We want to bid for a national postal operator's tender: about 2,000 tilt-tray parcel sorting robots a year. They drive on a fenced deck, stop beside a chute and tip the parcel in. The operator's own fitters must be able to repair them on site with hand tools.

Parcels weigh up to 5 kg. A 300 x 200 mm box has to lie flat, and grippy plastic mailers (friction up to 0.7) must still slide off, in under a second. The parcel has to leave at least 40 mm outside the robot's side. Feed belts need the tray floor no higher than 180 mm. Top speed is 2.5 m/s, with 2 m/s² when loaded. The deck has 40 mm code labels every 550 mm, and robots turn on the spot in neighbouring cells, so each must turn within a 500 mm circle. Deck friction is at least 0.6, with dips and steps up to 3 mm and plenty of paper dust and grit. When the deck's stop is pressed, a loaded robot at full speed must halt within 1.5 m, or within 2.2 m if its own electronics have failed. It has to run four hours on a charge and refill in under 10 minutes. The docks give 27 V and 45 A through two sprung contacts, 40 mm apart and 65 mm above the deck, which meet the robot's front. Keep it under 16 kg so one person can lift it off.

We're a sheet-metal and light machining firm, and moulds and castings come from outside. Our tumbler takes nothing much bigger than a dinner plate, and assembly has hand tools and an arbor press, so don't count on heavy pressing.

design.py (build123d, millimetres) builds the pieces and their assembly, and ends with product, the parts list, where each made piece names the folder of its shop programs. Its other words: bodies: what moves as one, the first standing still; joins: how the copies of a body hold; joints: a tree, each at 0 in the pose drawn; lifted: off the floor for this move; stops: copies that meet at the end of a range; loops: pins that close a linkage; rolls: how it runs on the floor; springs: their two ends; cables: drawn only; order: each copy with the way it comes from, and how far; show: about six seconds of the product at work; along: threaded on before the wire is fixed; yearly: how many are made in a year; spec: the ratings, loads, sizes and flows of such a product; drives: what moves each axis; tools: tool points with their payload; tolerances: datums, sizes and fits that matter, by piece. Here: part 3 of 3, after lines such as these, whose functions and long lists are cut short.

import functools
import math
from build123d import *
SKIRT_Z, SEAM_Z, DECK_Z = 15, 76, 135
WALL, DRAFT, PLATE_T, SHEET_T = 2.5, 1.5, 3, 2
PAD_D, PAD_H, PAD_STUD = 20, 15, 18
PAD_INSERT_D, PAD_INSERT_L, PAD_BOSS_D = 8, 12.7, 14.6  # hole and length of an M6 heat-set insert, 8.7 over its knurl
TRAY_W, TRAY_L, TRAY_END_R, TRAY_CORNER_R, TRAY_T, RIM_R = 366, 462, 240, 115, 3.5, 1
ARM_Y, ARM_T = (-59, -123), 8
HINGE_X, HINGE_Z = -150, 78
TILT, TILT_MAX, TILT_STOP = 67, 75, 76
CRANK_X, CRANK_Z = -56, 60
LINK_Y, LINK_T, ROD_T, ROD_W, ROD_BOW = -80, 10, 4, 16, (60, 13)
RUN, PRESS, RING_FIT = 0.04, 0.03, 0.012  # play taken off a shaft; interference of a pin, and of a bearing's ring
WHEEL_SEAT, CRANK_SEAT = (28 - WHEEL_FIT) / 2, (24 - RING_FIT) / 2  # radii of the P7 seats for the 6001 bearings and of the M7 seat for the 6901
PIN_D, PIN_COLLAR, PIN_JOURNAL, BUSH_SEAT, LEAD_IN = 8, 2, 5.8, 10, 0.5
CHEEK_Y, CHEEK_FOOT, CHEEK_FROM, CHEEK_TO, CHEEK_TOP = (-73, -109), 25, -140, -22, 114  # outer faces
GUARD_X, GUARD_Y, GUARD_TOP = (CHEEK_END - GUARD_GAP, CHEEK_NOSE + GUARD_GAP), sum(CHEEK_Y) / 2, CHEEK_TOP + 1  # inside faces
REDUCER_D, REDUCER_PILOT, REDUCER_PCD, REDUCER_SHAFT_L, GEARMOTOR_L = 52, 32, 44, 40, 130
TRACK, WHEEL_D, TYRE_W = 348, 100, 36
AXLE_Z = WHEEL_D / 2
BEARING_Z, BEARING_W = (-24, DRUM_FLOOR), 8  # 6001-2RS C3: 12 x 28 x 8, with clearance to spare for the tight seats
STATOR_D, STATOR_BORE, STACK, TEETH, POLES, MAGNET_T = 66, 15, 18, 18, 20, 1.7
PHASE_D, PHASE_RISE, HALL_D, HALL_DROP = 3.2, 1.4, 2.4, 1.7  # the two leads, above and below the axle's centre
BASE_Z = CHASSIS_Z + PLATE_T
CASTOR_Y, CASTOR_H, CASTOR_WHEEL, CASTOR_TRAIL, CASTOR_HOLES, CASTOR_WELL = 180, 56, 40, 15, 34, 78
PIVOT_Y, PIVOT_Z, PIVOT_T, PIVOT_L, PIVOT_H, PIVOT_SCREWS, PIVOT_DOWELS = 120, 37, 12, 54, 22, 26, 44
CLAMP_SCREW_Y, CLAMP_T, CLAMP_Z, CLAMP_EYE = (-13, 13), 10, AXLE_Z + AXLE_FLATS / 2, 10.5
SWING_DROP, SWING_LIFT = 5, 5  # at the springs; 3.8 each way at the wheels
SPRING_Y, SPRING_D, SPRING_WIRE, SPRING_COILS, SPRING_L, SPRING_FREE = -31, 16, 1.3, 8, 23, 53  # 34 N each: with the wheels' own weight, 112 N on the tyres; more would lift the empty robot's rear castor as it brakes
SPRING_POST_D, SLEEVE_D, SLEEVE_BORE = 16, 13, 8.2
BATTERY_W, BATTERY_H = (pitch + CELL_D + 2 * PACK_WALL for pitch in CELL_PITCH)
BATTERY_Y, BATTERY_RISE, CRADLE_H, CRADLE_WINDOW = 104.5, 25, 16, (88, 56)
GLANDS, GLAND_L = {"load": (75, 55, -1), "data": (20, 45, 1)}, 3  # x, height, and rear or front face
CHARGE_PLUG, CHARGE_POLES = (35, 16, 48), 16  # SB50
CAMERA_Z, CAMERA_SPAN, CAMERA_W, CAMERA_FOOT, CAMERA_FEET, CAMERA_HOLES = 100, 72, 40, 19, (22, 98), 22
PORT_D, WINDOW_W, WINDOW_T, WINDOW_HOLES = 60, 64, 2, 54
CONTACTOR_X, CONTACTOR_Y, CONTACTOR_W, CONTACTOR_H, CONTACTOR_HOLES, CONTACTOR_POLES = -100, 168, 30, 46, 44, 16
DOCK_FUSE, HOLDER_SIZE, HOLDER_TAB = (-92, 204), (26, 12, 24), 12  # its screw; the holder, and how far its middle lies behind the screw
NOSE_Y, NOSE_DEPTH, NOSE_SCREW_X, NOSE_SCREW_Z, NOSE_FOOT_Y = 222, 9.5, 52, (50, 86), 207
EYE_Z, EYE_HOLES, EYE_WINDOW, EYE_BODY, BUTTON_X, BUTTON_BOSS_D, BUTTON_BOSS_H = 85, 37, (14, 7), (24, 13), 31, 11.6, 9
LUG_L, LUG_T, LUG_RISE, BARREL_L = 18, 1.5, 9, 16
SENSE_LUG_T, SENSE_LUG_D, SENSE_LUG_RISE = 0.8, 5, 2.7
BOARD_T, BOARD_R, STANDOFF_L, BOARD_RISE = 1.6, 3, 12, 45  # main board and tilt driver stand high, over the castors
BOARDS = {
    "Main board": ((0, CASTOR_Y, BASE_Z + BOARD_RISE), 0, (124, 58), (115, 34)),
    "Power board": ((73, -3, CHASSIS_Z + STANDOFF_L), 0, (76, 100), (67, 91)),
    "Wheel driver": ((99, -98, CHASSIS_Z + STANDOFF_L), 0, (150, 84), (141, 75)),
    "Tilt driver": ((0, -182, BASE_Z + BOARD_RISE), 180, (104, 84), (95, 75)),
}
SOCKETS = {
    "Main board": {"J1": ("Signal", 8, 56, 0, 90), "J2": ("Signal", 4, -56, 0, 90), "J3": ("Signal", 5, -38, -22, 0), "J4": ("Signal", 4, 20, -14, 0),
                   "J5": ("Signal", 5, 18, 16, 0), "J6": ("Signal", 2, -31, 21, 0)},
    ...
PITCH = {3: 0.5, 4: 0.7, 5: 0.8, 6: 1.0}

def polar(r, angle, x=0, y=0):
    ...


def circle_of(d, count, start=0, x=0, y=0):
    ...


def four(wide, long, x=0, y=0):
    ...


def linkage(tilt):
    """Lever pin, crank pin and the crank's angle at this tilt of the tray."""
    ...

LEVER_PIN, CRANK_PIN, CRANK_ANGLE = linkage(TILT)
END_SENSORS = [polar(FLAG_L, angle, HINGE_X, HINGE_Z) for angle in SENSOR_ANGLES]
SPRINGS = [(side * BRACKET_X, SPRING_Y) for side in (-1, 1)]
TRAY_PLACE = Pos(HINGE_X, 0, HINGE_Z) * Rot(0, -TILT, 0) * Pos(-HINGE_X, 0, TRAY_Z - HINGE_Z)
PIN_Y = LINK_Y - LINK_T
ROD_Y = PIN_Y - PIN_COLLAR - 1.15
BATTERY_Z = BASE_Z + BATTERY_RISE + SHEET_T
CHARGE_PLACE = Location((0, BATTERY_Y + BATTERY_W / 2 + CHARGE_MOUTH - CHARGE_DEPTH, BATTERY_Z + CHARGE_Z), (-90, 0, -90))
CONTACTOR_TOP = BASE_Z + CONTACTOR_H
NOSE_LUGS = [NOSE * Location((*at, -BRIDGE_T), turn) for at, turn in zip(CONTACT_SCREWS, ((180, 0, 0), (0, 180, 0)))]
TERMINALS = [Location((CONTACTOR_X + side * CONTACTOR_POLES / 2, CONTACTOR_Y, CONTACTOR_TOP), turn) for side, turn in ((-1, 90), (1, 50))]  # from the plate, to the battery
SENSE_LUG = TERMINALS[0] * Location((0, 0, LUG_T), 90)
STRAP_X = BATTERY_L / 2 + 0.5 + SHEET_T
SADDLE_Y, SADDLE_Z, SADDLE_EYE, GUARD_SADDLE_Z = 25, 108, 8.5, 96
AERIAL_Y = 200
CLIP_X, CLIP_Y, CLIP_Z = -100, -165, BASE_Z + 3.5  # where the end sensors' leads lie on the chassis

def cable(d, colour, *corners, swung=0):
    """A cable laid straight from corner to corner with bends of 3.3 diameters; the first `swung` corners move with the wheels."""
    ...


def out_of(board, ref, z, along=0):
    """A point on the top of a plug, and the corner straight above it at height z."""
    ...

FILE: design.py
def into(board, ref, z):
    return out_of(board, ref, z)[::-1]


def gland(name, out=0):
    x, z, side = GLANDS[name]
    return x, BATTERY_Y + side * (BATTERY_W / 2 + GLAND_L + out), BATTERY_Z + z


def barrel(lug, out=0, rise=LUG_RISE):
    return tuple((lug * Pos(LUG_L + out, 0, rise)).position)


def pole(side, out=0):
    return tuple((CHARGE_PLACE * Pos(side * CHARGE_POLES / 2, 0, CHARGE_PLUG[2] + out)).position)


def past_battery(side, dx, dz):
    """Forward through the saddle at one end of the battery."""
    return [(side * (STRAP_X + SADDLE_EYE) + dx, BATTERY_Y + way * (BATTERY_W / 2 + 12 + side * dx), SADDLE_Z + dz) for way in (-1, 1)]


def past_guard(dx, dz):
    """Rearward through the saddle on the linkage's guard."""
    return [(GUARD_X[1] + SHEET_T + SADDLE_EYE + dx, GUARD_Y + way * 26, GUARD_SADDLE_Z + dz) for way in (1, -1)]


def fuse_tail(side, out=0):
    return DOCK_FUSE[0] + side * (HOLDER_SIZE[0] / 2 + out), DOCK_FUSE[1] - HOLDER_TAB, BASE_Z + HOLDER_SIZE[2] / 4


def phases(side):
    """From the windings down into the axle's bore."""
    return [(side * (TRACK / 2 - 11.5), 0, AXLE_Z + z) for z in (19, PHASE_RISE)]


def sensors(side):
    """From the stator's sensor board up into the axle's bore."""
    return [(side * (TRACK / 2 - 12.8), 0, AXLE_Z - z) for z in (16, HALL_DROP)]


MOTOR_END, SENSOR_END, BARREL_END = CHEEK_Y[0] + GEARMOTOR_L, PIN_Y - 31, NOSE_Y + BUTTON_BOSS_H - BARREL_L
(LEVEL_X, LEVEL_Z), (TIPPED_X, TIPPED_Z) = END_SENSORS
LAMP_LEAD = [(-BUTTON_X, BARREL_END, EYE_Z), (-BUTTON_X, 212, EYE_Z), *into("Main board", "J6", 94)]
CABLES = [
    # charging, crimped on the bench: plus plate to contactor, contactor to charge plug, minus plate to charge plug
    cable(6, "red", barrel(NOSE_LUGS[0]), barrel(NOSE_LUGS[0], 24), barrel(TERMINALS[0], 24), barrel(TERMINALS[0])),
    cable(6, "red", barrel(TERMINALS[1]), barrel(TERMINALS[1], 7), (-58, 207, 97), pole(1, 20.5), pole(1)),
    cable(6, "black", barrel(NOSE_LUGS[1]), barrel(NOSE_LUGS[1], 36), (81, 207, 113), pole(-1, 20.5), pole(-1)),
    # 24 V: battery to power board, and from there to both drivers
    cable(6, "red", gland("load"), *into("Power board", "J1", gland("load")[2])),
    cable(6, "red", *out_of("Power board", "J2", 90), (140, -30, 116), (150, -92, 104), *into("Wheel driver", "J1", 90)),
    cable(4.5, "red", *out_of("Power board", "J3", 80), (22, -46, 88), *past_guard(3, 3), (-10, -160, 117), *into("Tilt driver", "J1", 117)),
    # power board to main board, switch and the contactor's coil
    cable(4, "grey", *out_of("Power board", "J4", 88), (112, -4, 100), (138, 44, 105), *past_battery(1, -3, -3), *into("Main board", "J1", 100)),
    cable(2.5, "grey", *out_of("Power board", "J5", 116), (140, 14, 116), *past_battery(1, 1, 3), (96, 176, 111), (62, 199, EYE_Z), (BUTTON_X, 199, EYE_Z), (BUTTON_X, BARREL_END, EYE_Z)),
    cable(2.5, "grey", *out_of("Power board", "J6", 112, -2.5), (-35, 24, 112), *past_battery(-1, 3.5, -3.5), (-108, 157, 104), (-108, 157, CONTACTOR_TOP)),
    # dock sense: 2.5 mm2 from the contactor's inlet to its fuse, and a thin core from there to the power board
    cable(3.4, "red", barrel(SENSE_LUG, 0, SENSE_LUG_RISE), barrel(SENSE_LUG, 13, SENSE_LUG_RISE), (-136, 172, 48), fuse_tail(-1, 12), fuse_tail(-1)),

    cable(1.4, "red", *out_of("Power board", "J6", 107, 1.25), (-35, 28, 107), *past_battery(-1, 0, -3.5), (-70, 162, 100), (-68, 164, 50), fuse_tail(1, 9), fuse_tail(1)),
    # CAN and enable: main board to tilt driver to wheel driver
    cable(3.5, "blue", *out_of("Main board", "J2", 111), *past_battery(-1, -1, 3)[::-1], (-130, 10, 113), (-30, -42, 110), *past_guard(-3, 3), *into("Tilt driver", "J2", 99)),
    cable(3.5, "blue", *out_of("Tilt driver", "J3", 101), (70, -153, 103), *into("Wheel driver", "J2", 80)),
    # hub motors: phases, and Hall sensors with encoder; their level runs take up the wheels' travel
    cable(PHASE_D, "black", *phases(-1), (-108, 0, AXLE_Z + PHASE_RISE), (-108, -22, 100), (-14, -22, 105), (30, -22, 105), *into("Wheel driver", "J11", 100), swung=4),
    cable(HALL_D, "grey", *sensors(-1), (-100, 0, AXLE_Z - HALL_DROP), (-100, -28, 100), (-14, -28, 105), (26, -28, 105), (30, -70, 90), *into("Wheel driver", "J12", 80), swung=4),
    cable(PHASE_D, "black", *phases(1), (110, 0, AXLE_Z + PHASE_RISE), (110, 0, 78), (116, -52, 78), *into("Wheel driver", "J21", 78), swung=4),
    cable(HALL_D, "grey", *sensors(1), (113, 0, AXLE_Z - HALL_DROP), (113, -24, AXLE_Z - HALL_DROP), (116, -56, 68), *into("Wheel driver", "J22", 70), swung=3),
    # tilt motor: phases, encoder, and the two end sensors
    cable(4, "black", (CRANK_X, MOTOR_END - 23, CRANK_Z + REDUCER_D / 2), (CRANK_X, MOTOR_END - 23, 102), (-40, -36, 90), *past_guard(-3, -3), (12, -163, 112), *into("Tilt driver", "J11", 112)),
    cable(3, "grey", (CRANK_X, MOTOR_END - 8, CRANK_Z + 22), (CRANK_X, MOTOR_END - 8, 94), (-28, 40, 92), (-28, -38, 92), *past_guard(3, -3), *into("Tilt driver", "J12", 94)),
    cable(3, "black", (LEVEL_X, SENSOR_END, LEVEL_Z), (LEVEL_X, -150, LEVEL_Z), (CLIP_X - 32, CLIP_Y - 2, CLIP_Z), (CLIP_X + 22, CLIP_Y - 2, CLIP_Z), (-68, -196, 98), *into("Tilt driver", "J4", 98)),
    cable(3, "black", (TIPPED_X, SENSOR_END, TIPPED_Z), (TIPPED_X, -142, TIPPED_Z), (CLIP_X - 20, CLIP_Y + 2, CLIP_Z), (CLIP_X + 22, CLIP_Y + 2, CLIP_Z), (-68, -176, 98), *into("Tilt driver", "J5", 98)),
    # camera and its light, range sensor, lamp and battery data
    cable(3, "black", (-15, 8, 116), (-41, 8, 116), (-135, 40, 117), *past_battery(-1, 3.5, 3), *into("Main board", "J3", 111)),
    cable(2, "black", (15, 8, 108), (27, 8, 108), (27, 8, BASE_Z + WINDOW_T + 10)),
    cable(2.5, "grey", (0, NOSE_Y, EYE_Z), (0, 213, EYE_Z), *into("Main board", "J5", 100)),
    *[cable(1.3, colour, *[(x + aside, y, z) for x, y, z in LAMP_LEAD]) for colour, aside in (("red", -1.25), ("black", 1.25))],
    cable(3, "blue", gland("data"), *into("Main board", "J4", gland("data")[2])),
    # the aerial's lead, with slack to lift the shell and unplug it from the radio
    cable(1.2, "black", (-20, AERIAL_Y, DECK_Z - WALL - 1), (-20, AERIAL_Y, 122), (-45, 196, 120), (-45, 164, 118), (-16, 164, 118), (-26, 183, 114), (-26, 183, CASTOR_H + STANDOFF_L + BOARD_T + 2)),
]


# ---- Product


def copies(name, *numbers):
    return [f"{name}-{k}" for k in numbers]


def run(name, last, first=1):
    return copies(name, *range(first, last + 1))


def made(name, material, finish, **more):
    return {name: {"folder": name.lower().replace(" ", "_"), "material": material, "finish": finish, **more}}


def unit(sold_as, material, finish, grams, **more):
    return {"bought": sold_as, "material": material, "finish": finish, "grams": grams, **more}


def thread(male, d, z0, z1, x=0, y=0, pitch=None):
    return {"male": male, "d": d, "pitch": pitch or PITCH[d], "from": [x, y, z0], "to": [x, y, z1]}


def put(names, way=None, travel=40):
    names = [names] if isinstance(names, str) else names
    return {"put": names, "from": way, "travel": travel} if way else {"put": names}


ABOVE, BELOW, FRONT, REAR = [0, 0, 1], [0, 0, -1], [0, 1, 0], [0, -1, 0]
HUB_MOTOR = "frameless outer-rotor hub motor 76 x 18, 24 V, 80 W, 490 rpm, 1.2 N m, N42SH magnets, with Hall sensors and encoder reader"
GEARMOTOR = "brushless planetary gear motor 52 mm, 24 V, 60 W, 40:1, 75 rpm, 6 N m, with encoder"
CASTOR = "swivel castor, top plate 46 x 46, 40 x 17 polyurethane on two sealed ball bearings, 25 kg, to 10 km/h"
REST_PAD = "rubber foot with stud 20 x 15, M6 x 18, 17 kg"
BATTERY = "lithium titanate battery pack 24 V 6 Ah, 320 x 88 x 76, 10 cells 32 x 145, with protection board, fuse, thermistor, and a keyed SB50 charge socket with its plug"
CONNECTORS = {**{("Signal", ways): f"JST XH header and keyed plug, {ways} ways, 3 A" for ways in (2, 3, 4, 5, 8)},
              **{("Power", ways): f"MSTB 2.5 HC 5.08 header and keyed plug, {ways} ways, 16 A" for ways in (2, 3)},
              ("Heavy", 2): "XT60 header and keyed plug, 2 ways, 30 A"}
CONNECTOR_LOOKS = {"Signal": ("white plastic", 0.15), "Power": ("green plastic", 1.2), "Heavy": ("yellow plastic", 1.7)}  # finish, grams a way
# Board, socket and plug of each connector
PLUGGED = [(f"{board}-1", f"{kind} socket {ways}P-{k}", f"{kind} plug {ways}P-{k}") for kind, ways in CONNECTORS
           for k, board in enumerate((board for board in SOCKETS for socket in SOCKETS[board].values() if socket[:2] == (kind, ways)), 1)]
SWING_RANGE = [-round(math.degrees(SWING_LIFT / (PIVOT_Y - SPRING_Y + SLEEVE_D / 2)), 2), round(math.degrees(SWING_DROP / (PIVOT_Y - SPRING_Y + SPRING_POST_D / 2)), 2)]
CRANK_LEVEL, CRANK_TIPPED, CRANK_STOP = (round(CRANK_ANGLE - linkage(tilt)[2], 2) for tilt in (0, TILT_MAX, TILT_STOP))


def turning_wheel(k):
    return [*(f"{name}-{k}" for name in ("Hub drum", "Tyre", "Magnet ring", "Hub cover", "Hub seal", "Encoder ring", "Hub disc")),
            *copies("Wheel bearing outer", 2 * k - 1, 2 * k), *run("Hub screw", 6 * k, 6 * k - 5), *run("Disc screw", 3 * k, 3 * k - 2)]


def wheel_joins(k):
    return [[f"Tyre-{k}", f"Hub drum-{k}", "overmould"], [f"Magnet ring-{k}", f"Hub drum-{k}", "glue"], [f"Encoder ring-{k}", f"Hub cover-{k}", "glue"], [f"Lead seal-{k}", f"Wheel axle-{k}", "glue"],
            [f"Stator stack-{k}", f"Wheel axle-{k}", "press"], [f"Wheel bearing outer-{2 * k - 1}", f"Hub cover-{k}", "press"], [f"Wheel bearing outer-{2 * k}", f"Hub drum-{k}", "press"],
            [f"Wheel bearing inner-{2 * k}", f"Wheel axle-{k}", "glue"]]  # medium bearing compound: it locates the wheel, and lets go under a puller


def wheel_steps(k, side):
    outside, inside = [side, 0, 0], [-side, 0, 0]
    inboard, outboard = ([f"Wheel bearing inner-{n}", f"Wheel bearing outer-{n}"] for n in (2 * k - 1, 2 * k))
    return [
        {"group": f"drum {k}", "steps": [put(f"Hub drum-{k}"), {"put": [f"Tyre-{k}"], "in_place": "poured"}, put(outboard, inside, 50)]},  # the tyre is injected round the drum
        {"group": f"hub cover {k}", "steps": [put(f"Hub cover-{k}"), put(inboard, outside), put(f"Encoder ring-{k}", outside), put(f"Hub seal-{k}", outside)]},
        {"group": f"hub motor {k}", "steps": [
            put(f"Wheel axle-{k}"), put(f"Stator key-{k}", ABOVE),
            put([f"{name}-{k}" for name in ("Stator stack", "Stator windings", "Stator sensors", "Magnet ring")], outside, 50),  # the ring is bonded into the drum first and comes with it
            put(f"@drum {k}", outside, 60), put(f"@hub cover {k}", inside, 60), put(run("Hub screw", 6 * k, 6 * k - 5), inside), {"put": [f"Lead seal-{k}"], "in_place": "poured"}]},
        put(f"@hub motor {k}", ABOVE, 120), put(f"Axle clamp-{k}", ABOVE), put(copies("Clamp screw", 2 * k - 1, 2 * k), ABOVE),
        put(f"Wheel spring-{k}", ABOVE), put(f"Spring sleeve-{k}", ABOVE), put(f"Spring screw-{k}", ABOVE, 70),
        put(f"Wheel hood-{k}", ABOVE, 100), put(copies("Foot screw", 2 * k + 15, 2 * k + 16), ABOVE, 100),
    ]


def keyway_side(angle):
    x, z = polar(1, angle)
    return [round(x, 4), 0, round(z, 4)]


def castor_steps(k, feet):
    return [{"group": f"castor {k}", "steps": [put(f"Castor bracket-{k}"), put([f"Castor {part}-{k}" for part in ("plate", "fork", "wheel")], BELOW),
                                               put(run("Castor screw", 4 * k, 4 * k - 3), BELOW, 70)]},
            put(f"@castor {k}", ABOVE, 100), put(feet, ABOVE)]


CHASSIS_NUTS = run("Chassis nut", 27) + run("Light nut", 4) + run("Driver nut", 8) + run("Board standoff", 8)
CHASSIS_STEPS = [
    put("Chassis plate-1"), put(CHASSIS_NUTS, BELOW), put(run("Skirt nut", 6) + run("Cheek dowel", 2), ABOVE),
    put(run("Shell post", 8) + run("Spring post", 2), ABOVE), put(run("Post screw", 8) + run("Spring post screw", 2), BELOW),
    put(run("Battery standoff", 4) + run("Driver standoff", 8), ABOVE),
]
SWING_STEPS = [
    *[{"group": f"pivot block {k}", "steps": [put(f"Pivot block-{k}"), put(f"Pivot bush-{k}", [side, 0, 0]), put(copies("Bracket dowel", 2 * k - 1, 2 * k), BELOW)]} for k, side in ((1, -1), (2, 1))],
    {"group": "swing", "steps": [put("Cross shaft-1"), put("@pivot block 1", [-1, 0, 0]), put("@pivot block 2", [1, 0, 0]), put(run("Wheel bracket", 2), ABOVE), put(run("Bracket screw", 2), ABOVE)]},
    put("@swing", ABOVE, 60), put(run("Pivot block screw", 4), BELOW), *wheel_steps(1, -1), *wheel_steps(2, 1),
]
CASTOR_STEPS = [*castor_steps(1, run("Foot screw", 4)), *castor_steps(2, run("Foot screw", 16, 13))]
CAMERA_STEPS = [
    put("Camera window-1", ABOVE), put("Ring light-1", ABOVE), put(run("Light screw", 4), ABOVE),
    {"group": "camera", "steps": [put("Camera bracket-1"), put("Camera-1", ABOVE), put(run("Camera screw", 4), BELOW, 90), put(run("Cable saddle", 2), ABOVE)]},
    put("@camera", ABOVE, 100), put(run("Foot screw", 8, 5), ABOVE, 100),
]
TILT_STEPS = [
    {"group": "crank", "steps": [put("Crank-1"), put("Rod pin-2", REAR)]},
    {"group": "hinge shaft", "steps": [put("Hinge shaft-1"), put("Lever key-1", keyway_side(TILT)), put("Tray lever-1", REAR, 60), put("Link set screw-1", keyway_side(TILT)), put("Rod pin-1", REAR)]},
    {"group": "rod", "steps": [put("Bent rod-1"), put(run("Rod bush", 2), FRONT)]},
    {"group": "rear cheek", "steps": [
        put("Rear cheek-1"), put(run("Cheek nut", 6, 4), ABOVE, 100), put(run("Housing nut", 4), FRONT),
        put("Hinge block-2", REAR), put(run("Block screw", 6, 4), FRONT), put("Hinge bush-2", REAR)]},
    {"group": "crank bearing", "steps": [put("Bearing housing-1"), put(["Crank bearing inner-1", "Crank bearing outer-1"], FRONT)]},
    {"group": "tilt unit", "steps": [
        put("Front cheek-1"), put(run("Cheek nut", 3), ABOVE, 100), put("Hinge block-1", FRONT), put(run("Block screw", 3), REAR), put("Hinge bush-1", FRONT),
        put(run("Cheek spacer", 4), REAR), put(run("Spacer washer", 4), FRONT), put(run("Spacer screw", 4), FRONT), put(run("Crank buffer", 2), REAR),
        put(["Tilt gearmotor-1", "Tilt gearmotor shaft-1"], FRONT, 80), put("Link key-1", keyway_side(CRANK_ANGLE + 180), 15),
        put(run("Gearmotor screw", 4), REAR), put("@crank", REAR, 50), put("Link set screw-2", keyway_side(CRANK_ANGLE + 180)),
        put("@hinge shaft", REAR, 70), put("@rod", REAR, 50), put(run("Rod clip", 2), ABOVE, 15),
        put("@rear cheek", REAR, 60), put(run("Spacer washer", 8, 5), REAR), put(run("Spacer screw", 8, 5), REAR),
        put("Tray arm-1", FRONT), put("Tray arm-2", REAR), put(run("Arm screw", 2), keyway_side(TILT + 180)),
        put(run("Sensor nut", 2), [-1, 0, 0]), put(run("End sensor", 2), REAR), put(run("Sensor nut", 4, 3), REAR)]},
    put("@tilt unit", ABOVE, 120), put(run("Cheek screw", 6), BELOW), {"put": ["@crank bearing"], "path": [[0, -12, 0], [0, 0, 80]]}, put(run("Housing screw", 4), REAR),
    put("Linkage guard-1", ABOVE, 100), put(run("Foot screw", 12, 11), ABOVE, 100), put("Lead clip-1", ABOVE, 15), put("Cable saddle-5", [1, 0, 0], 15),
]
ELECTRIC_STEPS = [
    *[{"group": f"nose angle {k}", "steps": [put(f"Nose angle-{k}"), put(copies("Nose nut", 2 * k - 1, 2 * k), REAR)]} for k in (1, 2)],
    put("@nose angle 1", ABOVE), put("@nose angle 2", ABOVE), put(["Charge contactor-1", "Dock fuse-1"], ABOVE), put(copies("Foot screw", 9, 10, 21) + run("Angle screw", 2), ABOVE, 80),
    {"group": "nose", "steps": [
        put("Nose block-1"), put(run("Charge plate", 2), FRONT), put(run("Charge screw", 4), FRONT), put(run("Contact ring", 2), REAR), put(run("Charge lug", 2), REAR), put(run("Charge nut", 4), REAR),
        put(["Power switch-1", "Status lamp-1"], FRONT), put(run("Panel nut", 2), REAR), put("Range sensor-1", FRONT), put(run("Range screw", 2), FRONT), put(run("Range nut", 2), REAR)]},
    {"put": ["@nose"], "path": [[0, 0, 80]]}, put(run("Nose screw", 4), FRONT), put(run("Charge lug", 4, 3), ABOVE), put("Sense lug-1", ABOVE), put(run("Terminal screw", 2), ABOVE),  # the nose brings its leads with it
    *[{"group": board, "steps": [put(f"{board}-1"), *[put(pair, ABOVE) for on, *pair in PLUGGED if on == f"{board}-1"]]} for board in BOARDS],  # the plugs come later, with the harness
    *[put(f"@{board}", ABOVE, 100) for board in BOARDS], put(run("Board screw", 16), ABOVE),
    put("Battery cradle-1", ABOVE, 100), put("Battery-1", ABOVE, 120),
    {"group": "strap", "steps": [put("Battery strap-1"), put("Battery pad-1", BELOW, 100)]},
    put("@strap", ABOVE, 120), put(run("Strap screw", 4), ABOVE, 100), put("Cable saddle-3", [-1, 0, 0]), put("Cable saddle-4", [1, 0, 0]),
    put("Charge plug-1", FRONT, 20),
]
SKIN_STEPS = [
    put("Lower skirt-1", BELOW, 100), put(run("Skirt screw", 6), BELOW),
    {"group": "upper shell", "steps": [put("Upper shell-1"), put(run("Cover insert", 8) + run("Pad insert", 4), ABOVE), put("Aerial-1", BELOW, 70)]},
    {"put": ["@upper shell"], "path": [[0, 0, 21], [-9, 0, 4], [0, 0, 200]]}, put(run("Shell screw", 8), ABOVE, 80),
    *[put(names, [side, 0, 0]) for k, side in ((1, -1), (2, 1)) for names in (f"Hub disc-{k}", run("Disc screw", 3 * k, 3 * k - 2))],
    {"group": "cover", "steps": [put("Top cover-1"), put(run("Slot brush", 4), BELOW)]},
    {"put": ["@cover"], "path": [[0, 0, 10], [-34, 0, 14], [0, 0, 160]]}, put(run("Cover screw", 8), ABOVE),
    *[put([f"Rest pad-{k}", f"Rest pad stud-{k}"], ABOVE) for k in range(1, 5)],
    {"group": "tray", "steps": [put("Tray-1"), put(run("Tray sleeve", 4), keyway_side(TILT + 90))]},
    put("@tray", keyway_side(TILT + 90), 60), put(run("Tray screw", 4), keyway_side(TILT + 90)),
]

product = {
    "name": "Tilt-tray parcel sorting robot",
    "yearly": 2000,
    "pieces": {
        **made("Tray", "ABS", "#f2bc0c plastic"),
        **made("Tray sleeve", "aluminium 6061-T6", "aluminium"),
        **made("Top cover", "ABS", "#33322f plastic"),
        **made("Upper shell", "PC-ABS", "#1c1c1c plastic"),
        **made("Lower skirt", "PC-ABS", "#1c1c1c plastic"),
        **made("Chassis plate", "aluminium 5052-H32", "aluminium"),
        **made("Shell post", "aluminium 6061-T6", "aluminium"),
        **made("Wheel bracket", "aluminium 6061-T6", "aluminium"),
        **made("Axle clamp", "mild steel S235", "zinc steel"),
        **made("Wheel axle", "steel C45", "zinc steel"),
        **made("Hub drum", "aluminium 6061-T6", "black anodised"),
        **made("Hub cover", "aluminium 6061-T6", "black anodised"),
        **made("Hub disc", "aluminium 6061-T6", "aluminium"),
        **made("Tyre", "TPU", "black rubber"),
        **made("Tray arm", "aluminium 6061-T6", "black paint"),
        **made("Front cheek", "aluminium 5052-H32", "aluminium"),
        **made("Rear cheek", "aluminium 5052-H32", "aluminium"),
        **made("Linkage guard", "aluminium 5052-H32", "aluminium"),
        **made("Hinge block", "aluminium 6061-T6", "aluminium"),
        **made("Bearing housing", "aluminium 6061-T6", "aluminium"),
        **made("Hinge shaft", "alloy steel 42CrMo4", "nickel"),  # bar sold hardened and tempered: the front square carries 24 N m
        **made("Cheek spacer", "aluminium 6061-T6", "aluminium"),
        **made("Crank buffer", "rubber NBR", "black rubber"),
        **made("Crank", "structural steel S355", "zinc steel"),
        **made("Tray lever", "structural steel S355", "zinc steel"),
        **made("Bent rod", "structural steel S355", "zinc steel"),
        **made("Rod pin", "stainless steel 303", "stainless steel"),
        **made("Castor bracket", "aluminium A380", "aluminium"),
        **made("Cross shaft", "steel C45", "blackened steel"),
        **made("Pivot block", "aluminium 6061-T6", "aluminium"),
        **made("Spring post", "aluminium 6061-T6", "aluminium"),
        **made("Spring sleeve", "acetal (POM)", "white plastic"),
        **made("Wheel spring", "spring steel", "steel"),
        **made("Wheel hood", "ABS", "black plastic"),
        **made("Battery cradle", "aluminium 5052-H32", "aluminium"),
        **made("Battery strap", "aluminium 5052-H32", "aluminium"),
        **made("Battery pad", "foam", "black rubber"),
        **made("Camera bracket", "aluminium 5052-H32", "aluminium"),
        **made("Camera window", "acrylic", "clear"),
        **made("Nose block", "PA6-GF30", "black plastic"),
        **made("Nose angle", "galvanised steel DX51D", "zinc steel"),
        **made("Charge plate", "copper", "dark grey nickel"),
        **made("Contact ring", "copper", "nickel"),
        **{name: piece for board in BOARDS for name, piece in made(board, "FR4", "green").items()},
        "Stator stack": unit(HUB_MOTOR, "laminated silicon steel", "steel", 290),
        "Stator windings": unit(HUB_MOTOR, "copper", "copper", 130),
        "Stator sensors": unit(HUB_MOTOR, "glass-epoxy board", "green", 5),
        "Magnet ring": unit(HUB_MOTOR, "steel ring with neodymium magnets", "nickel", 145),
        "Encoder ring": unit("magnetic encoder ring 46 x 34 x 1.5, 64 poles, 4096 counts", "bonded ferrite", "dark grey plastic", 4),
        "Tilt gearmotor": unit(GEARMOTOR, "steel and aluminium", "blackened steel", 1150, threads=[thread(False, 5, 0, -10, *at) for at in circle_of(REDUCER_PCD, 4, 45)]),
        "Tilt gearmotor shaft": unit(GEARMOTOR, "steel C45", "steel", 44),
        "End sensor": unit("inductive proximity sensor M8 x 30, 10 to 30 V, NPN, 2 mm", "nickel-plated brass", "nickel", 12, threads=[thread(True, 8, 0, 30, pitch=1)]),
        "Castor plate": unit(CASTOR, "zinc steel", "zinc steel", 50),
        "Castor fork": unit(CASTOR, "zinc steel", "zinc steel", 40),
        "Castor wheel": unit(CASTOR, "polyurethane on nylon", "grey plastic", 30),
        "Rest pad": unit(REST_PAD, "rubber", "black rubber", 4.3),
        "Rest pad stud": unit(REST_PAD, "zinc steel", "zinc steel", 6.4, threads=[thread(True, 6, 0, PAD_STUD)]),
        "Pad insert": unit("heat-set insert M6 x 12.7, knurl 8.7, for a hole of 8, brass", "brass", "brass", 3, threads=[thread(False, 6, 0, -PAD_INSERT_L)]),
        "Battery": unit(BATTERY, "cased cells", "blue plastic", 2950),
        "Charge plug": unit(BATTERY, "polycarbonate with silver-plated copper contacts", "grey plastic", 35),
        "Charge contactor": unit("sealed power relay 80 A, coil 24 V 1.8 W, flange mount, M4 terminals, with a lead for its coil", "plastic and copper", "black plastic", 70,
                                 threads=[thread(False, 4, CONTACTOR_H, CONTACTOR_H - 8, *at) for at in circle_of(CONTACTOR_POLES, 2)]),
        "Camera": unit("global-shutter floor code camera 30 x 30, M12 lens, 5 V 1 W", "aluminium", "black paint", 40, threads=[thread(False, 3, 0, 6, *at) for at in four(CAMERA_HOLES, CAMERA_HOLES)]),
        "Ring light": unit("LED ring light 62, 5 V 1 W", "aluminium", "black paint", 30),
        "Range sensor": unit("time-of-flight range sensor, 8 x 8 zones over 45 degrees, to 4 m, I2C, 5 V 0.4 W, with lead", "plastic", "black plastic", 4),
        "Power switch": unit("latching panel push switch 8 mm, 36 V 1 A", "anodised aluminium", "black paint", 4, threads=[thread(True, 8, 0, -BARREL_L, pitch=0.75)]),
        "Status lamp": unit("panel indicator lamp 8 mm, LED, 5 V 0.05 W", "anodised aluminium", "black paint", 3, threads=[thread(True, 8, 0, -BARREL_L, pitch=0.75)]),
        "Panel nut": unit("panel nut M8 x 0.75", "brass", "nickel", 0.6, threads=[thread(False, 8, 0, 2, pitch=0.75)]),
        "Charge lug": unit("cranked tube cable lug 10 mm2, M4, with shrink sleeve", "tinned copper", "tin", 4),
        "Sense lug": unit("insulated ring cable lug 2.5 mm2, M4", "tinned copper", "tin", 1),
        "Dock fuse": unit("in-line mini blade fuse holder with cap, screw tab and 2.5 mm2 tails, fuse 2 A 32 V", "plastic and copper", "black plastic", 12),
        "Slot brush": unit("self-adhesive strip brush 150 x 14, nylon bristles", "nylon", "black plastic", 2),
        "Aerial": unit("self-adhesive 2.4 GHz aerial with U.FL lead", "flexible circuit", "black plastic", 1),
        "Lead clip": unit("self-adhesive cable clip for two leads of 3", "nylon", "white plastic", 0.3),
        "Lead seal": unit("neutral-cure silicone sealant, 0.2 ml", "silicone", "black rubber", 0.2),
        "Cable saddle": unit("self-adhesive cable saddle 14 x 14", "nylon", "white plastic", 0.8),
        **{f"{kind} {part} {ways}P": unit(sold_as, "nylon with tinned brass contacts", CONNECTOR_LOOKS[kind][0], ways * CONNECTOR_LOOKS[kind][1])
           for (kind, ways), sold_as in CONNECTORS.items() for part in ("socket", "plug")},
        "Hinge bush": unit("flanged plain bush 18 x 20 x 12, flange 26, plastic", "filled pa6 with solid lubricant", "dark grey plastic", 1.4),
        "Rod bush": unit("flanged plain bush 8 x 10 x 5.5, flange 15, plastic", "filled pa6 with solid lubricant", "dark grey plastic", 0.37),
        "Pivot bush": unit("flanged plain bush 12 x 14 x 12, flange 20, plastic", "filled pa6 with solid lubricant", "dark grey plastic", 0.94),
        "Stator key": unit("parallel key DIN6885 A 5 x 5 x 12, steel C45", "steel C45", "bright steel", 2.1),
        "Link key": unit("parallel key DIN6885 A 4 x 4 x 16, steel C45", "steel C45", "bright steel", 1.9),
        "Lever key": unit("parallel key DIN6885 A 6 x 6 x 16, steel C45", "steel C45", "bright steel", 4.2),
        "Spacer washer": unit("large or penny washer ISO7093 M4, 12 x 1, zinc steel", "mild steel", "zinc steel", 0.8),
        **{name: unit(f"hexagon standoff M{d} x {long}, male-female, {across} across flats, brass", "brass", "brass", grams, threads=[thread(True, d, 0, -2 * d), thread(False, d, long, long - 2 * d)])
           for name, d, across, long, grams in (("Battery standoff", 4, 7, BATTERY_RISE, 9), ("Driver standoff", 3, 5.5, BOARD_RISE, 10))},
        "Spring screw": unit("shoulder screw 8 x 40, M6, ISO 7379, 12.9", "alloy steel 12.9", "blackened steel", 23, threads=[thread(True, 6, -2.6, -11)]),
        # All screws are bought with a nylon locking patch, DIN 267-28
        "Cover screw": {"bought": "ISO10642 M3x8", "finish": "blackened steel"},
        "Shell screw": {"bought": "ISO7380 M4x10", "finish": "zinc steel"},
        "Tray screw": {"bought": "ISO10642 M4x25", "finish": "zinc steel"},
        "Disc screw": {"bought": "ISO10642 M3x12", "finish": "zinc steel"},
        "Range screw": {"bought": "ISO7380 M3x8", "finish": "blackened steel"},
        **{name: {"bought": standard} for standard, names in {
            "BEARING 6001": ["Wheel bearing inner", "Wheel bearing outer"], "BEARING 6901": ["Crank bearing inner", "Crank bearing outer"],
            "ORING 73x1.5": ["Hub seal"], "DIN6799 6": ["Rod clip"], "ISO2338 4x12": ["Bracket dowel"], "ISO2338 4x8": ["Cheek dowel"],
            "INSERT M3x6": ["Cover insert"], "STANDOFF M3x12": ["Board standoff"],
            "CLINCH M3": ["Light nut", "Nose nut", "Driver nut"], "CLINCH M4": ["Chassis nut", "Skirt nut", "Castor nut", "Housing nut"], "CLINCH M5": ["Cheek nut"],
            "ISO4032 M3": ["Range nut"], "ISO4032 M4": ["Charge nut"], "ISO4035 M8x1": ["Sensor nut"],
            "ISO4026 M4x5": ["Link set screw"], "ISO4762 M3x10": ["Hub screw"], "ISO4762 M4x25": ["Arm screw"], "ISO4762 M5x20": ["Clamp screw"],
            "ISO10642 M4x12": ["Charge screw"],
            "ISO7380 M3x6": ["Board screw", "Camera screw"], "ISO7380 M3x8": ["Nose screw"], "ISO7380 M3x10": ["Light screw"],
            "ISO7380 M4x8": ["Foot screw", "Castor screw", "Terminal screw"], "ISO7380 M4x10": ["Post screw", "Skirt screw", "Spacer screw", "Block screw", "Strap screw", "Angle screw"], "ISO7380 M4x12": ["Housing screw"],
            "ISO7380 M5x10": ["Cheek screw", "Gearmotor screw"], "ISO7380 M5x12": ["Pivot block screw"], "ISO7380 M5x16": ["Bracket screw"], "ISO7380 M6x12": ["Spring post screw"],
        }.items() for name in names},
    },
    "bodies": {
        "frame": ["Chassis plate-1"],
        "swing": ["Cross shaft-1", *run("Clamp screw", 4), *run("Wheel bearing inner", 4),
                  *[copy for name in ("Wheel bracket", "Bracket screw", "Axle clamp", "Wheel axle", "Lead seal", "Stator key", "Stator stack", "Stator windings", "Stator sensors") for copy in run(name, 2)]],
        "left wheel": turning_wheel(1),
        "right wheel": turning_wheel(2),
        "tray": ["Tray-1", *run("Tray sleeve", 4), *run("Tray screw", 4), *run("Tray arm", 2), *run("Arm screw", 2), "Hinge shaft-1", "Tray lever-1", "Lever key-1", "Link set screw-1", "Rod pin-1", "Rod clip-1"],
        "crank": ["Crank-1", "Tilt gearmotor shaft-1", "Link key-1", "Link set screw-2", "Rod pin-2", "Rod clip-2", "Crank bearing inner-1"],
        "rod": ["Bent rod-1", *run("Rod bush", 2)],
        "front fork": ["Castor fork-1"], "front roller": ["Castor wheel-1"],
        "rear fork": ["Castor fork-2"], "rear roller": ["Castor wheel-2"],
    },
    "joins": [
        *[[nut, "Chassis plate-1", "press"] for nut in CHASSIS_NUTS + run("Skirt nut", 6) + run("Cheek dowel", 2)],
        *[[nut, "Front cheek-1", "press"] for nut in run("Cheek nut", 3)],
        *[[nut, "Rear cheek-1", "press"] for nut in run("Cheek nut", 6, 4) + run("Housing nut", 4)],
        *[[insert, "Upper shell-1", "press"] for insert in run("Cover insert", 8) + run("Pad insert", 4)],  # knurled and melted in
        *[[f"{small}-{k}", f"{large}-{(k + 1) // 2}", "press"] for small, large in (("Nose nut", "Nose angle"), ("Bracket dowel", "Pivot block")) for k in range(1, 5)],
        *[[sleeve, "Tray-1", "press"] for sleeve in run("Tray sleeve", 4)],
        *wheel_joins(1), *wheel_joins(2),
        # The bushes are sold oversize for an H7 seat and are drawn as pressed in
        *[[f"Hinge bush-{k}", f"Hinge block-{k}", "press"] for k in (1, 2)],
        *[[bush, "Bent rod-1", "press"] for bush in run("Rod bush", 2)],
        *[[f"Pivot bush-{k}", f"Pivot block-{k}", "press"] for k in (1, 2)],
        *[[arm, "Hinge shaft-1", "clamp"] for arm in run("Tray arm", 2)],
        ["Rod pin-1", "Tray lever-1", "press"], ["Rod pin-2", "Crank-1", "press"],
        ["Crank bearing outer-1", "Bearing housing-1", "press"],
        ["Crank bearing inner-1", "Tilt gearmotor shaft-1", "glue"],  # slid on with medium bearing compound, as in the wheels: no force goes through the reducer
        ["Battery pad-1", "Battery strap-1", "glue"],  # squeezed by a third, but drawn at its free thickness
        ["Aerial-1", "Upper shell-1", "glue"], ["Lead clip-1", "Chassis plate-1", "glue"], ["Cable saddle-5", "Linkage guard-1", "glue"],
        *[[brush, "Top cover-1", "glue"] for brush in run("Slot brush", 4)],
        *[[saddle, "Camera bracket-1", "glue"] for saddle in run("Cable saddle", 2)],
        *[[saddle, "Battery strap-1", "glue"] for saddle in run("Cable saddle", 4, 3)],
        *[[socket, board, "solder"] for board, socket, _ in PLUGGED],
    ],
    # Press seats are drawn at the middle of their band
    "tolerances": {name: {"features": [{"at": [r, 0, z], "size": band}]} for name, r, z, band in (
        ("Hub cover", WHEEL_SEAT, BEARING_Z[0] + BEARING_W / 2, "JS7"), ("Hub drum", WHEEL_SEAT, BEARING_Z[1] + BEARING_W / 2, "JS7"), ("Bearing housing", CRANK_SEAT, 0, "JS7"),
        ("Wheel axle", (STATOR_BORE + PRESS) / 2, 0, "js7"), ("Rod pin", (PIN_D + PRESS) / 2, -LINK_T / 2, "js7"))},
    "joints": [
        # The wheels hang on their lower stop when the robot is lifted, or over a hollow
        {"name": "swing", "type": "hinge", "on": "frame", "moves": "swing", "at": [0, PIVOT_Y, PIVOT_Z], "axis": [1, 0, 0], "range": SWING_RANGE, "lifted": True},
        {"name": "left wheel", "type": "hinge", "on": "swing", "moves": "left wheel", "at": [-TRACK / 2, 0, AXLE_Z], "axis": [-1, 0, 0]},
        {"name": "right wheel", "type": "hinge", "on": "swing", "moves": "right wheel", "at": [TRACK / 2, 0, AXLE_Z], "axis": [-1, 0, 0]},
        {"name": "tilt crank", "type": "hinge", "on": "frame", "moves": "crank", "at": [CRANK_X, LINK_Y, CRANK_Z], "axis": [0, 1, 0], "range": [CRANK_LEVEL, CRANK_STOP]},
        {"name": "tray hinge", "type": "hinge", "on": "frame", "moves": "tray", "at": [HINGE_X, sum(ARM_Y) / 2, HINGE_Z], "axis": [0, -1, 0], "range": [-TILT, TILT_STOP - TILT]},
        {"name": "crank pin", "type": "hinge", "on": "crank", "moves": "rod", "at": [CRANK_PIN[0], ROD_Y - ROD_T / 2, CRANK_PIN[1]], "axis": [0, 1, 0]},
        *[joint for end, y in (("front", CASTOR_Y), ("rear", -CASTOR_Y)) for joint in (
            {"name": f"{end} swivel", "type": "hinge", "on": "frame", "moves": f"{end} fork", "at": [0, y, CASTOR_H - 8], "axis": [0, 0, 1]},
            {"name": f"{end} roller", "type": "hinge", "on": f"{end} fork", "moves": f"{end} roller", "at": [0, y - CASTOR_TRAIL, CASTOR_WHEEL / 2], "axis": [-1, 0, 0]})],
    ],
    "loops": [{"between": ["rod", "tray"], "at": [LEVER_PIN[0], ROD_Y - ROD_T / 2, LEVER_PIN[1]], "axis": [0, 1, 0]}],
    "stops": [
        {"joint": "tilt crank", "at": CRANK_LEVEL, "between": ["Crank-1", "Crank buffer-2"]},
        {"joint": "tilt crank", "at": CRANK_STOP, "between": ["Crank-1", "Crank buffer-1"]},
        {"joint": "swing", "at": SWING_RANGE[0], "between": ["Axle clamp-1", "Spring sleeve-1"]},
        {"joint": "swing", "at": SWING_RANGE[1], "between": ["Axle clamp-1", "Spring post-1"]},
    ],
    "springs": [{"copy": f"Wheel spring-{k}", "from": ["swing", [*at, CLAMP_Z + CLAMP_T]], "to": ["frame", [*at, CLAMP_Z + CLAMP_T + SPRING_L]]} for k, at in enumerate(SPRINGS, 1)],
    "drives": [
        # 490 rpm: 2.5 m/s with some to spare on a tyre worn to 98.5
        {"joint": "left wheel", "by": ["Stator stack-1", "Magnet ring-1"], "rated": 1.2, "peak": 3, "speed": 2940},
        {"joint": "right wheel", "by": ["Stator stack-2", "Magnet ring-2"], "rated": 1.2, "peak": 3, "speed": 2940},
        {"joint": "tilt crank", "by": ["Tilt gearmotor-1", "Tilt gearmotor shaft-1"], "rated": 6, "peak": 11, "speed": 450},  # 0.06 N m an ampere x 40 x 0.8, at 3.2 and 6 A
    ],
    "tools": [{"on": "Tray-1", "at": [round(v, 1) for v in (TRAY_PLACE * Pos(0, 0, TRAY_T)).position], "payload_kg": 5}],
    "rolls": {"along": [0, 1, 0], "wheels": [["left wheel", "Tyre-1"], ["right wheel", "Tyre-2"], ["front roller", "Castor wheel-1"], ["rear roller", "Castor wheel-2"]]},
    # Rails
    #   charge, 27 V, 45 A: charge plates, 10 mm2, contactor, charge plug, the battery's charge socket
    #   dock sense, 27 V: from the contactor's inlet, by 2.5 mm2 to the 2 A dock fuse beside it, and on to power board J6
    #   battery, 24 V, 22.4 A at peak, 25 A fuse: 2.5 mm2 to power board J1 (30 A)
    #   motors, 24 V: cut-off relay K1 (30 A), which closes once 47 ohms have charged the rail; the rail is sensed, so a stuck contact is found;
    #     a diode past K1 returns braking current to the battery; J2 to wheel driver J1 (16.4 A, 2.5 mm2); a 7.5 A fuse and J3 to tilt driver J1 (6 A, 1 mm2);
    #     each driver has a suppressor, senses its rail, reads each motor's current both ways, to 10 A, and makes its own 12, 5 and 3.3 V
    #   logic, 5 V, 1 A: from the battery or, if that is flat, from the dock, each by a fuse and a diode; power switch on J5, inrush limiter (0.8 A), converter;
    #     J4 to main board J1, which makes 3.3 V
    # Loads and inputs
    #   left and right hub motor, 3.4 A in travel and braking (48 N in all, which the tyres pass from a friction of 0.5), peak 8.2 A: wheel driver J11 and J21;
    #     their Hall sensors and encoders: J12 and J22
    #   tilt motor, 3.2 A, peak 6 A, held to 3.2 A within 5 degrees of either end: tilt driver J11; its Hall sensors and encoder: J12; end sensors: J4 (level) and J5 (tipped)
    #   contactor coil and dock sense: power board J6
    #   main board: CAN and enable J2, camera with its light J3, battery data J4, range sensor J5, lamp J6, aerial on the radio
    #   stop: K1 and the enable line stay on only while both the controller and the radio's own processor keep pulsing their timers on the main board.
    #     On the deck's stop or a lost link the drivers brake the loaded robot from 2.5 m/s in 1.2 m, and the radio's timer cuts them after 1.2 s, whatever the controller does.
    #     A failed controller is cut off in 50 ms; the power switch cuts both coil and logic
    #   brakes: without enable or supply, each motor's gates are off and a relay's break contacts close its phases on two resistors;
    #     these start at 50 N, which the tyres pass from a friction of 0.52, and stop the loaded robot in about 1.9 m; the tray sinks slowly
    "cables": CABLES,
    "order": [*CHASSIS_STEPS, *SWING_STEPS, *CAMERA_STEPS, *TILT_STEPS, *CASTOR_STEPS, *ELECTRIC_STEPS, *SKIN_STEPS],
    "show": [
        {"move": {"tilt crank": CRANK_LEVEL}, "seconds": 1},
        {"move": {"roll": -550, "front swivel": 180, "rear swivel": -180}, "seconds": 1.4},
        {"move": {"roll": 0, "front swivel": 0, "rear swivel": 0}, "seconds": 1.6},
        {"move": {"tilt crank": CRANK_TIPPED}, "seconds": 1.2},
        {"move": {"tilt crank": 0}, "seconds": 0.8},
    ],
    "spec": {"grams": 12000, "volts": 24, "run_hours": 4,
             "work": [{"drive": "tilt crank", "by": "motor", "out": "tray hinge", "travel": TILT_MAX, "newtons": 7400, "rated": 6000}]},  # 5 kg, 150 from the hinge
}
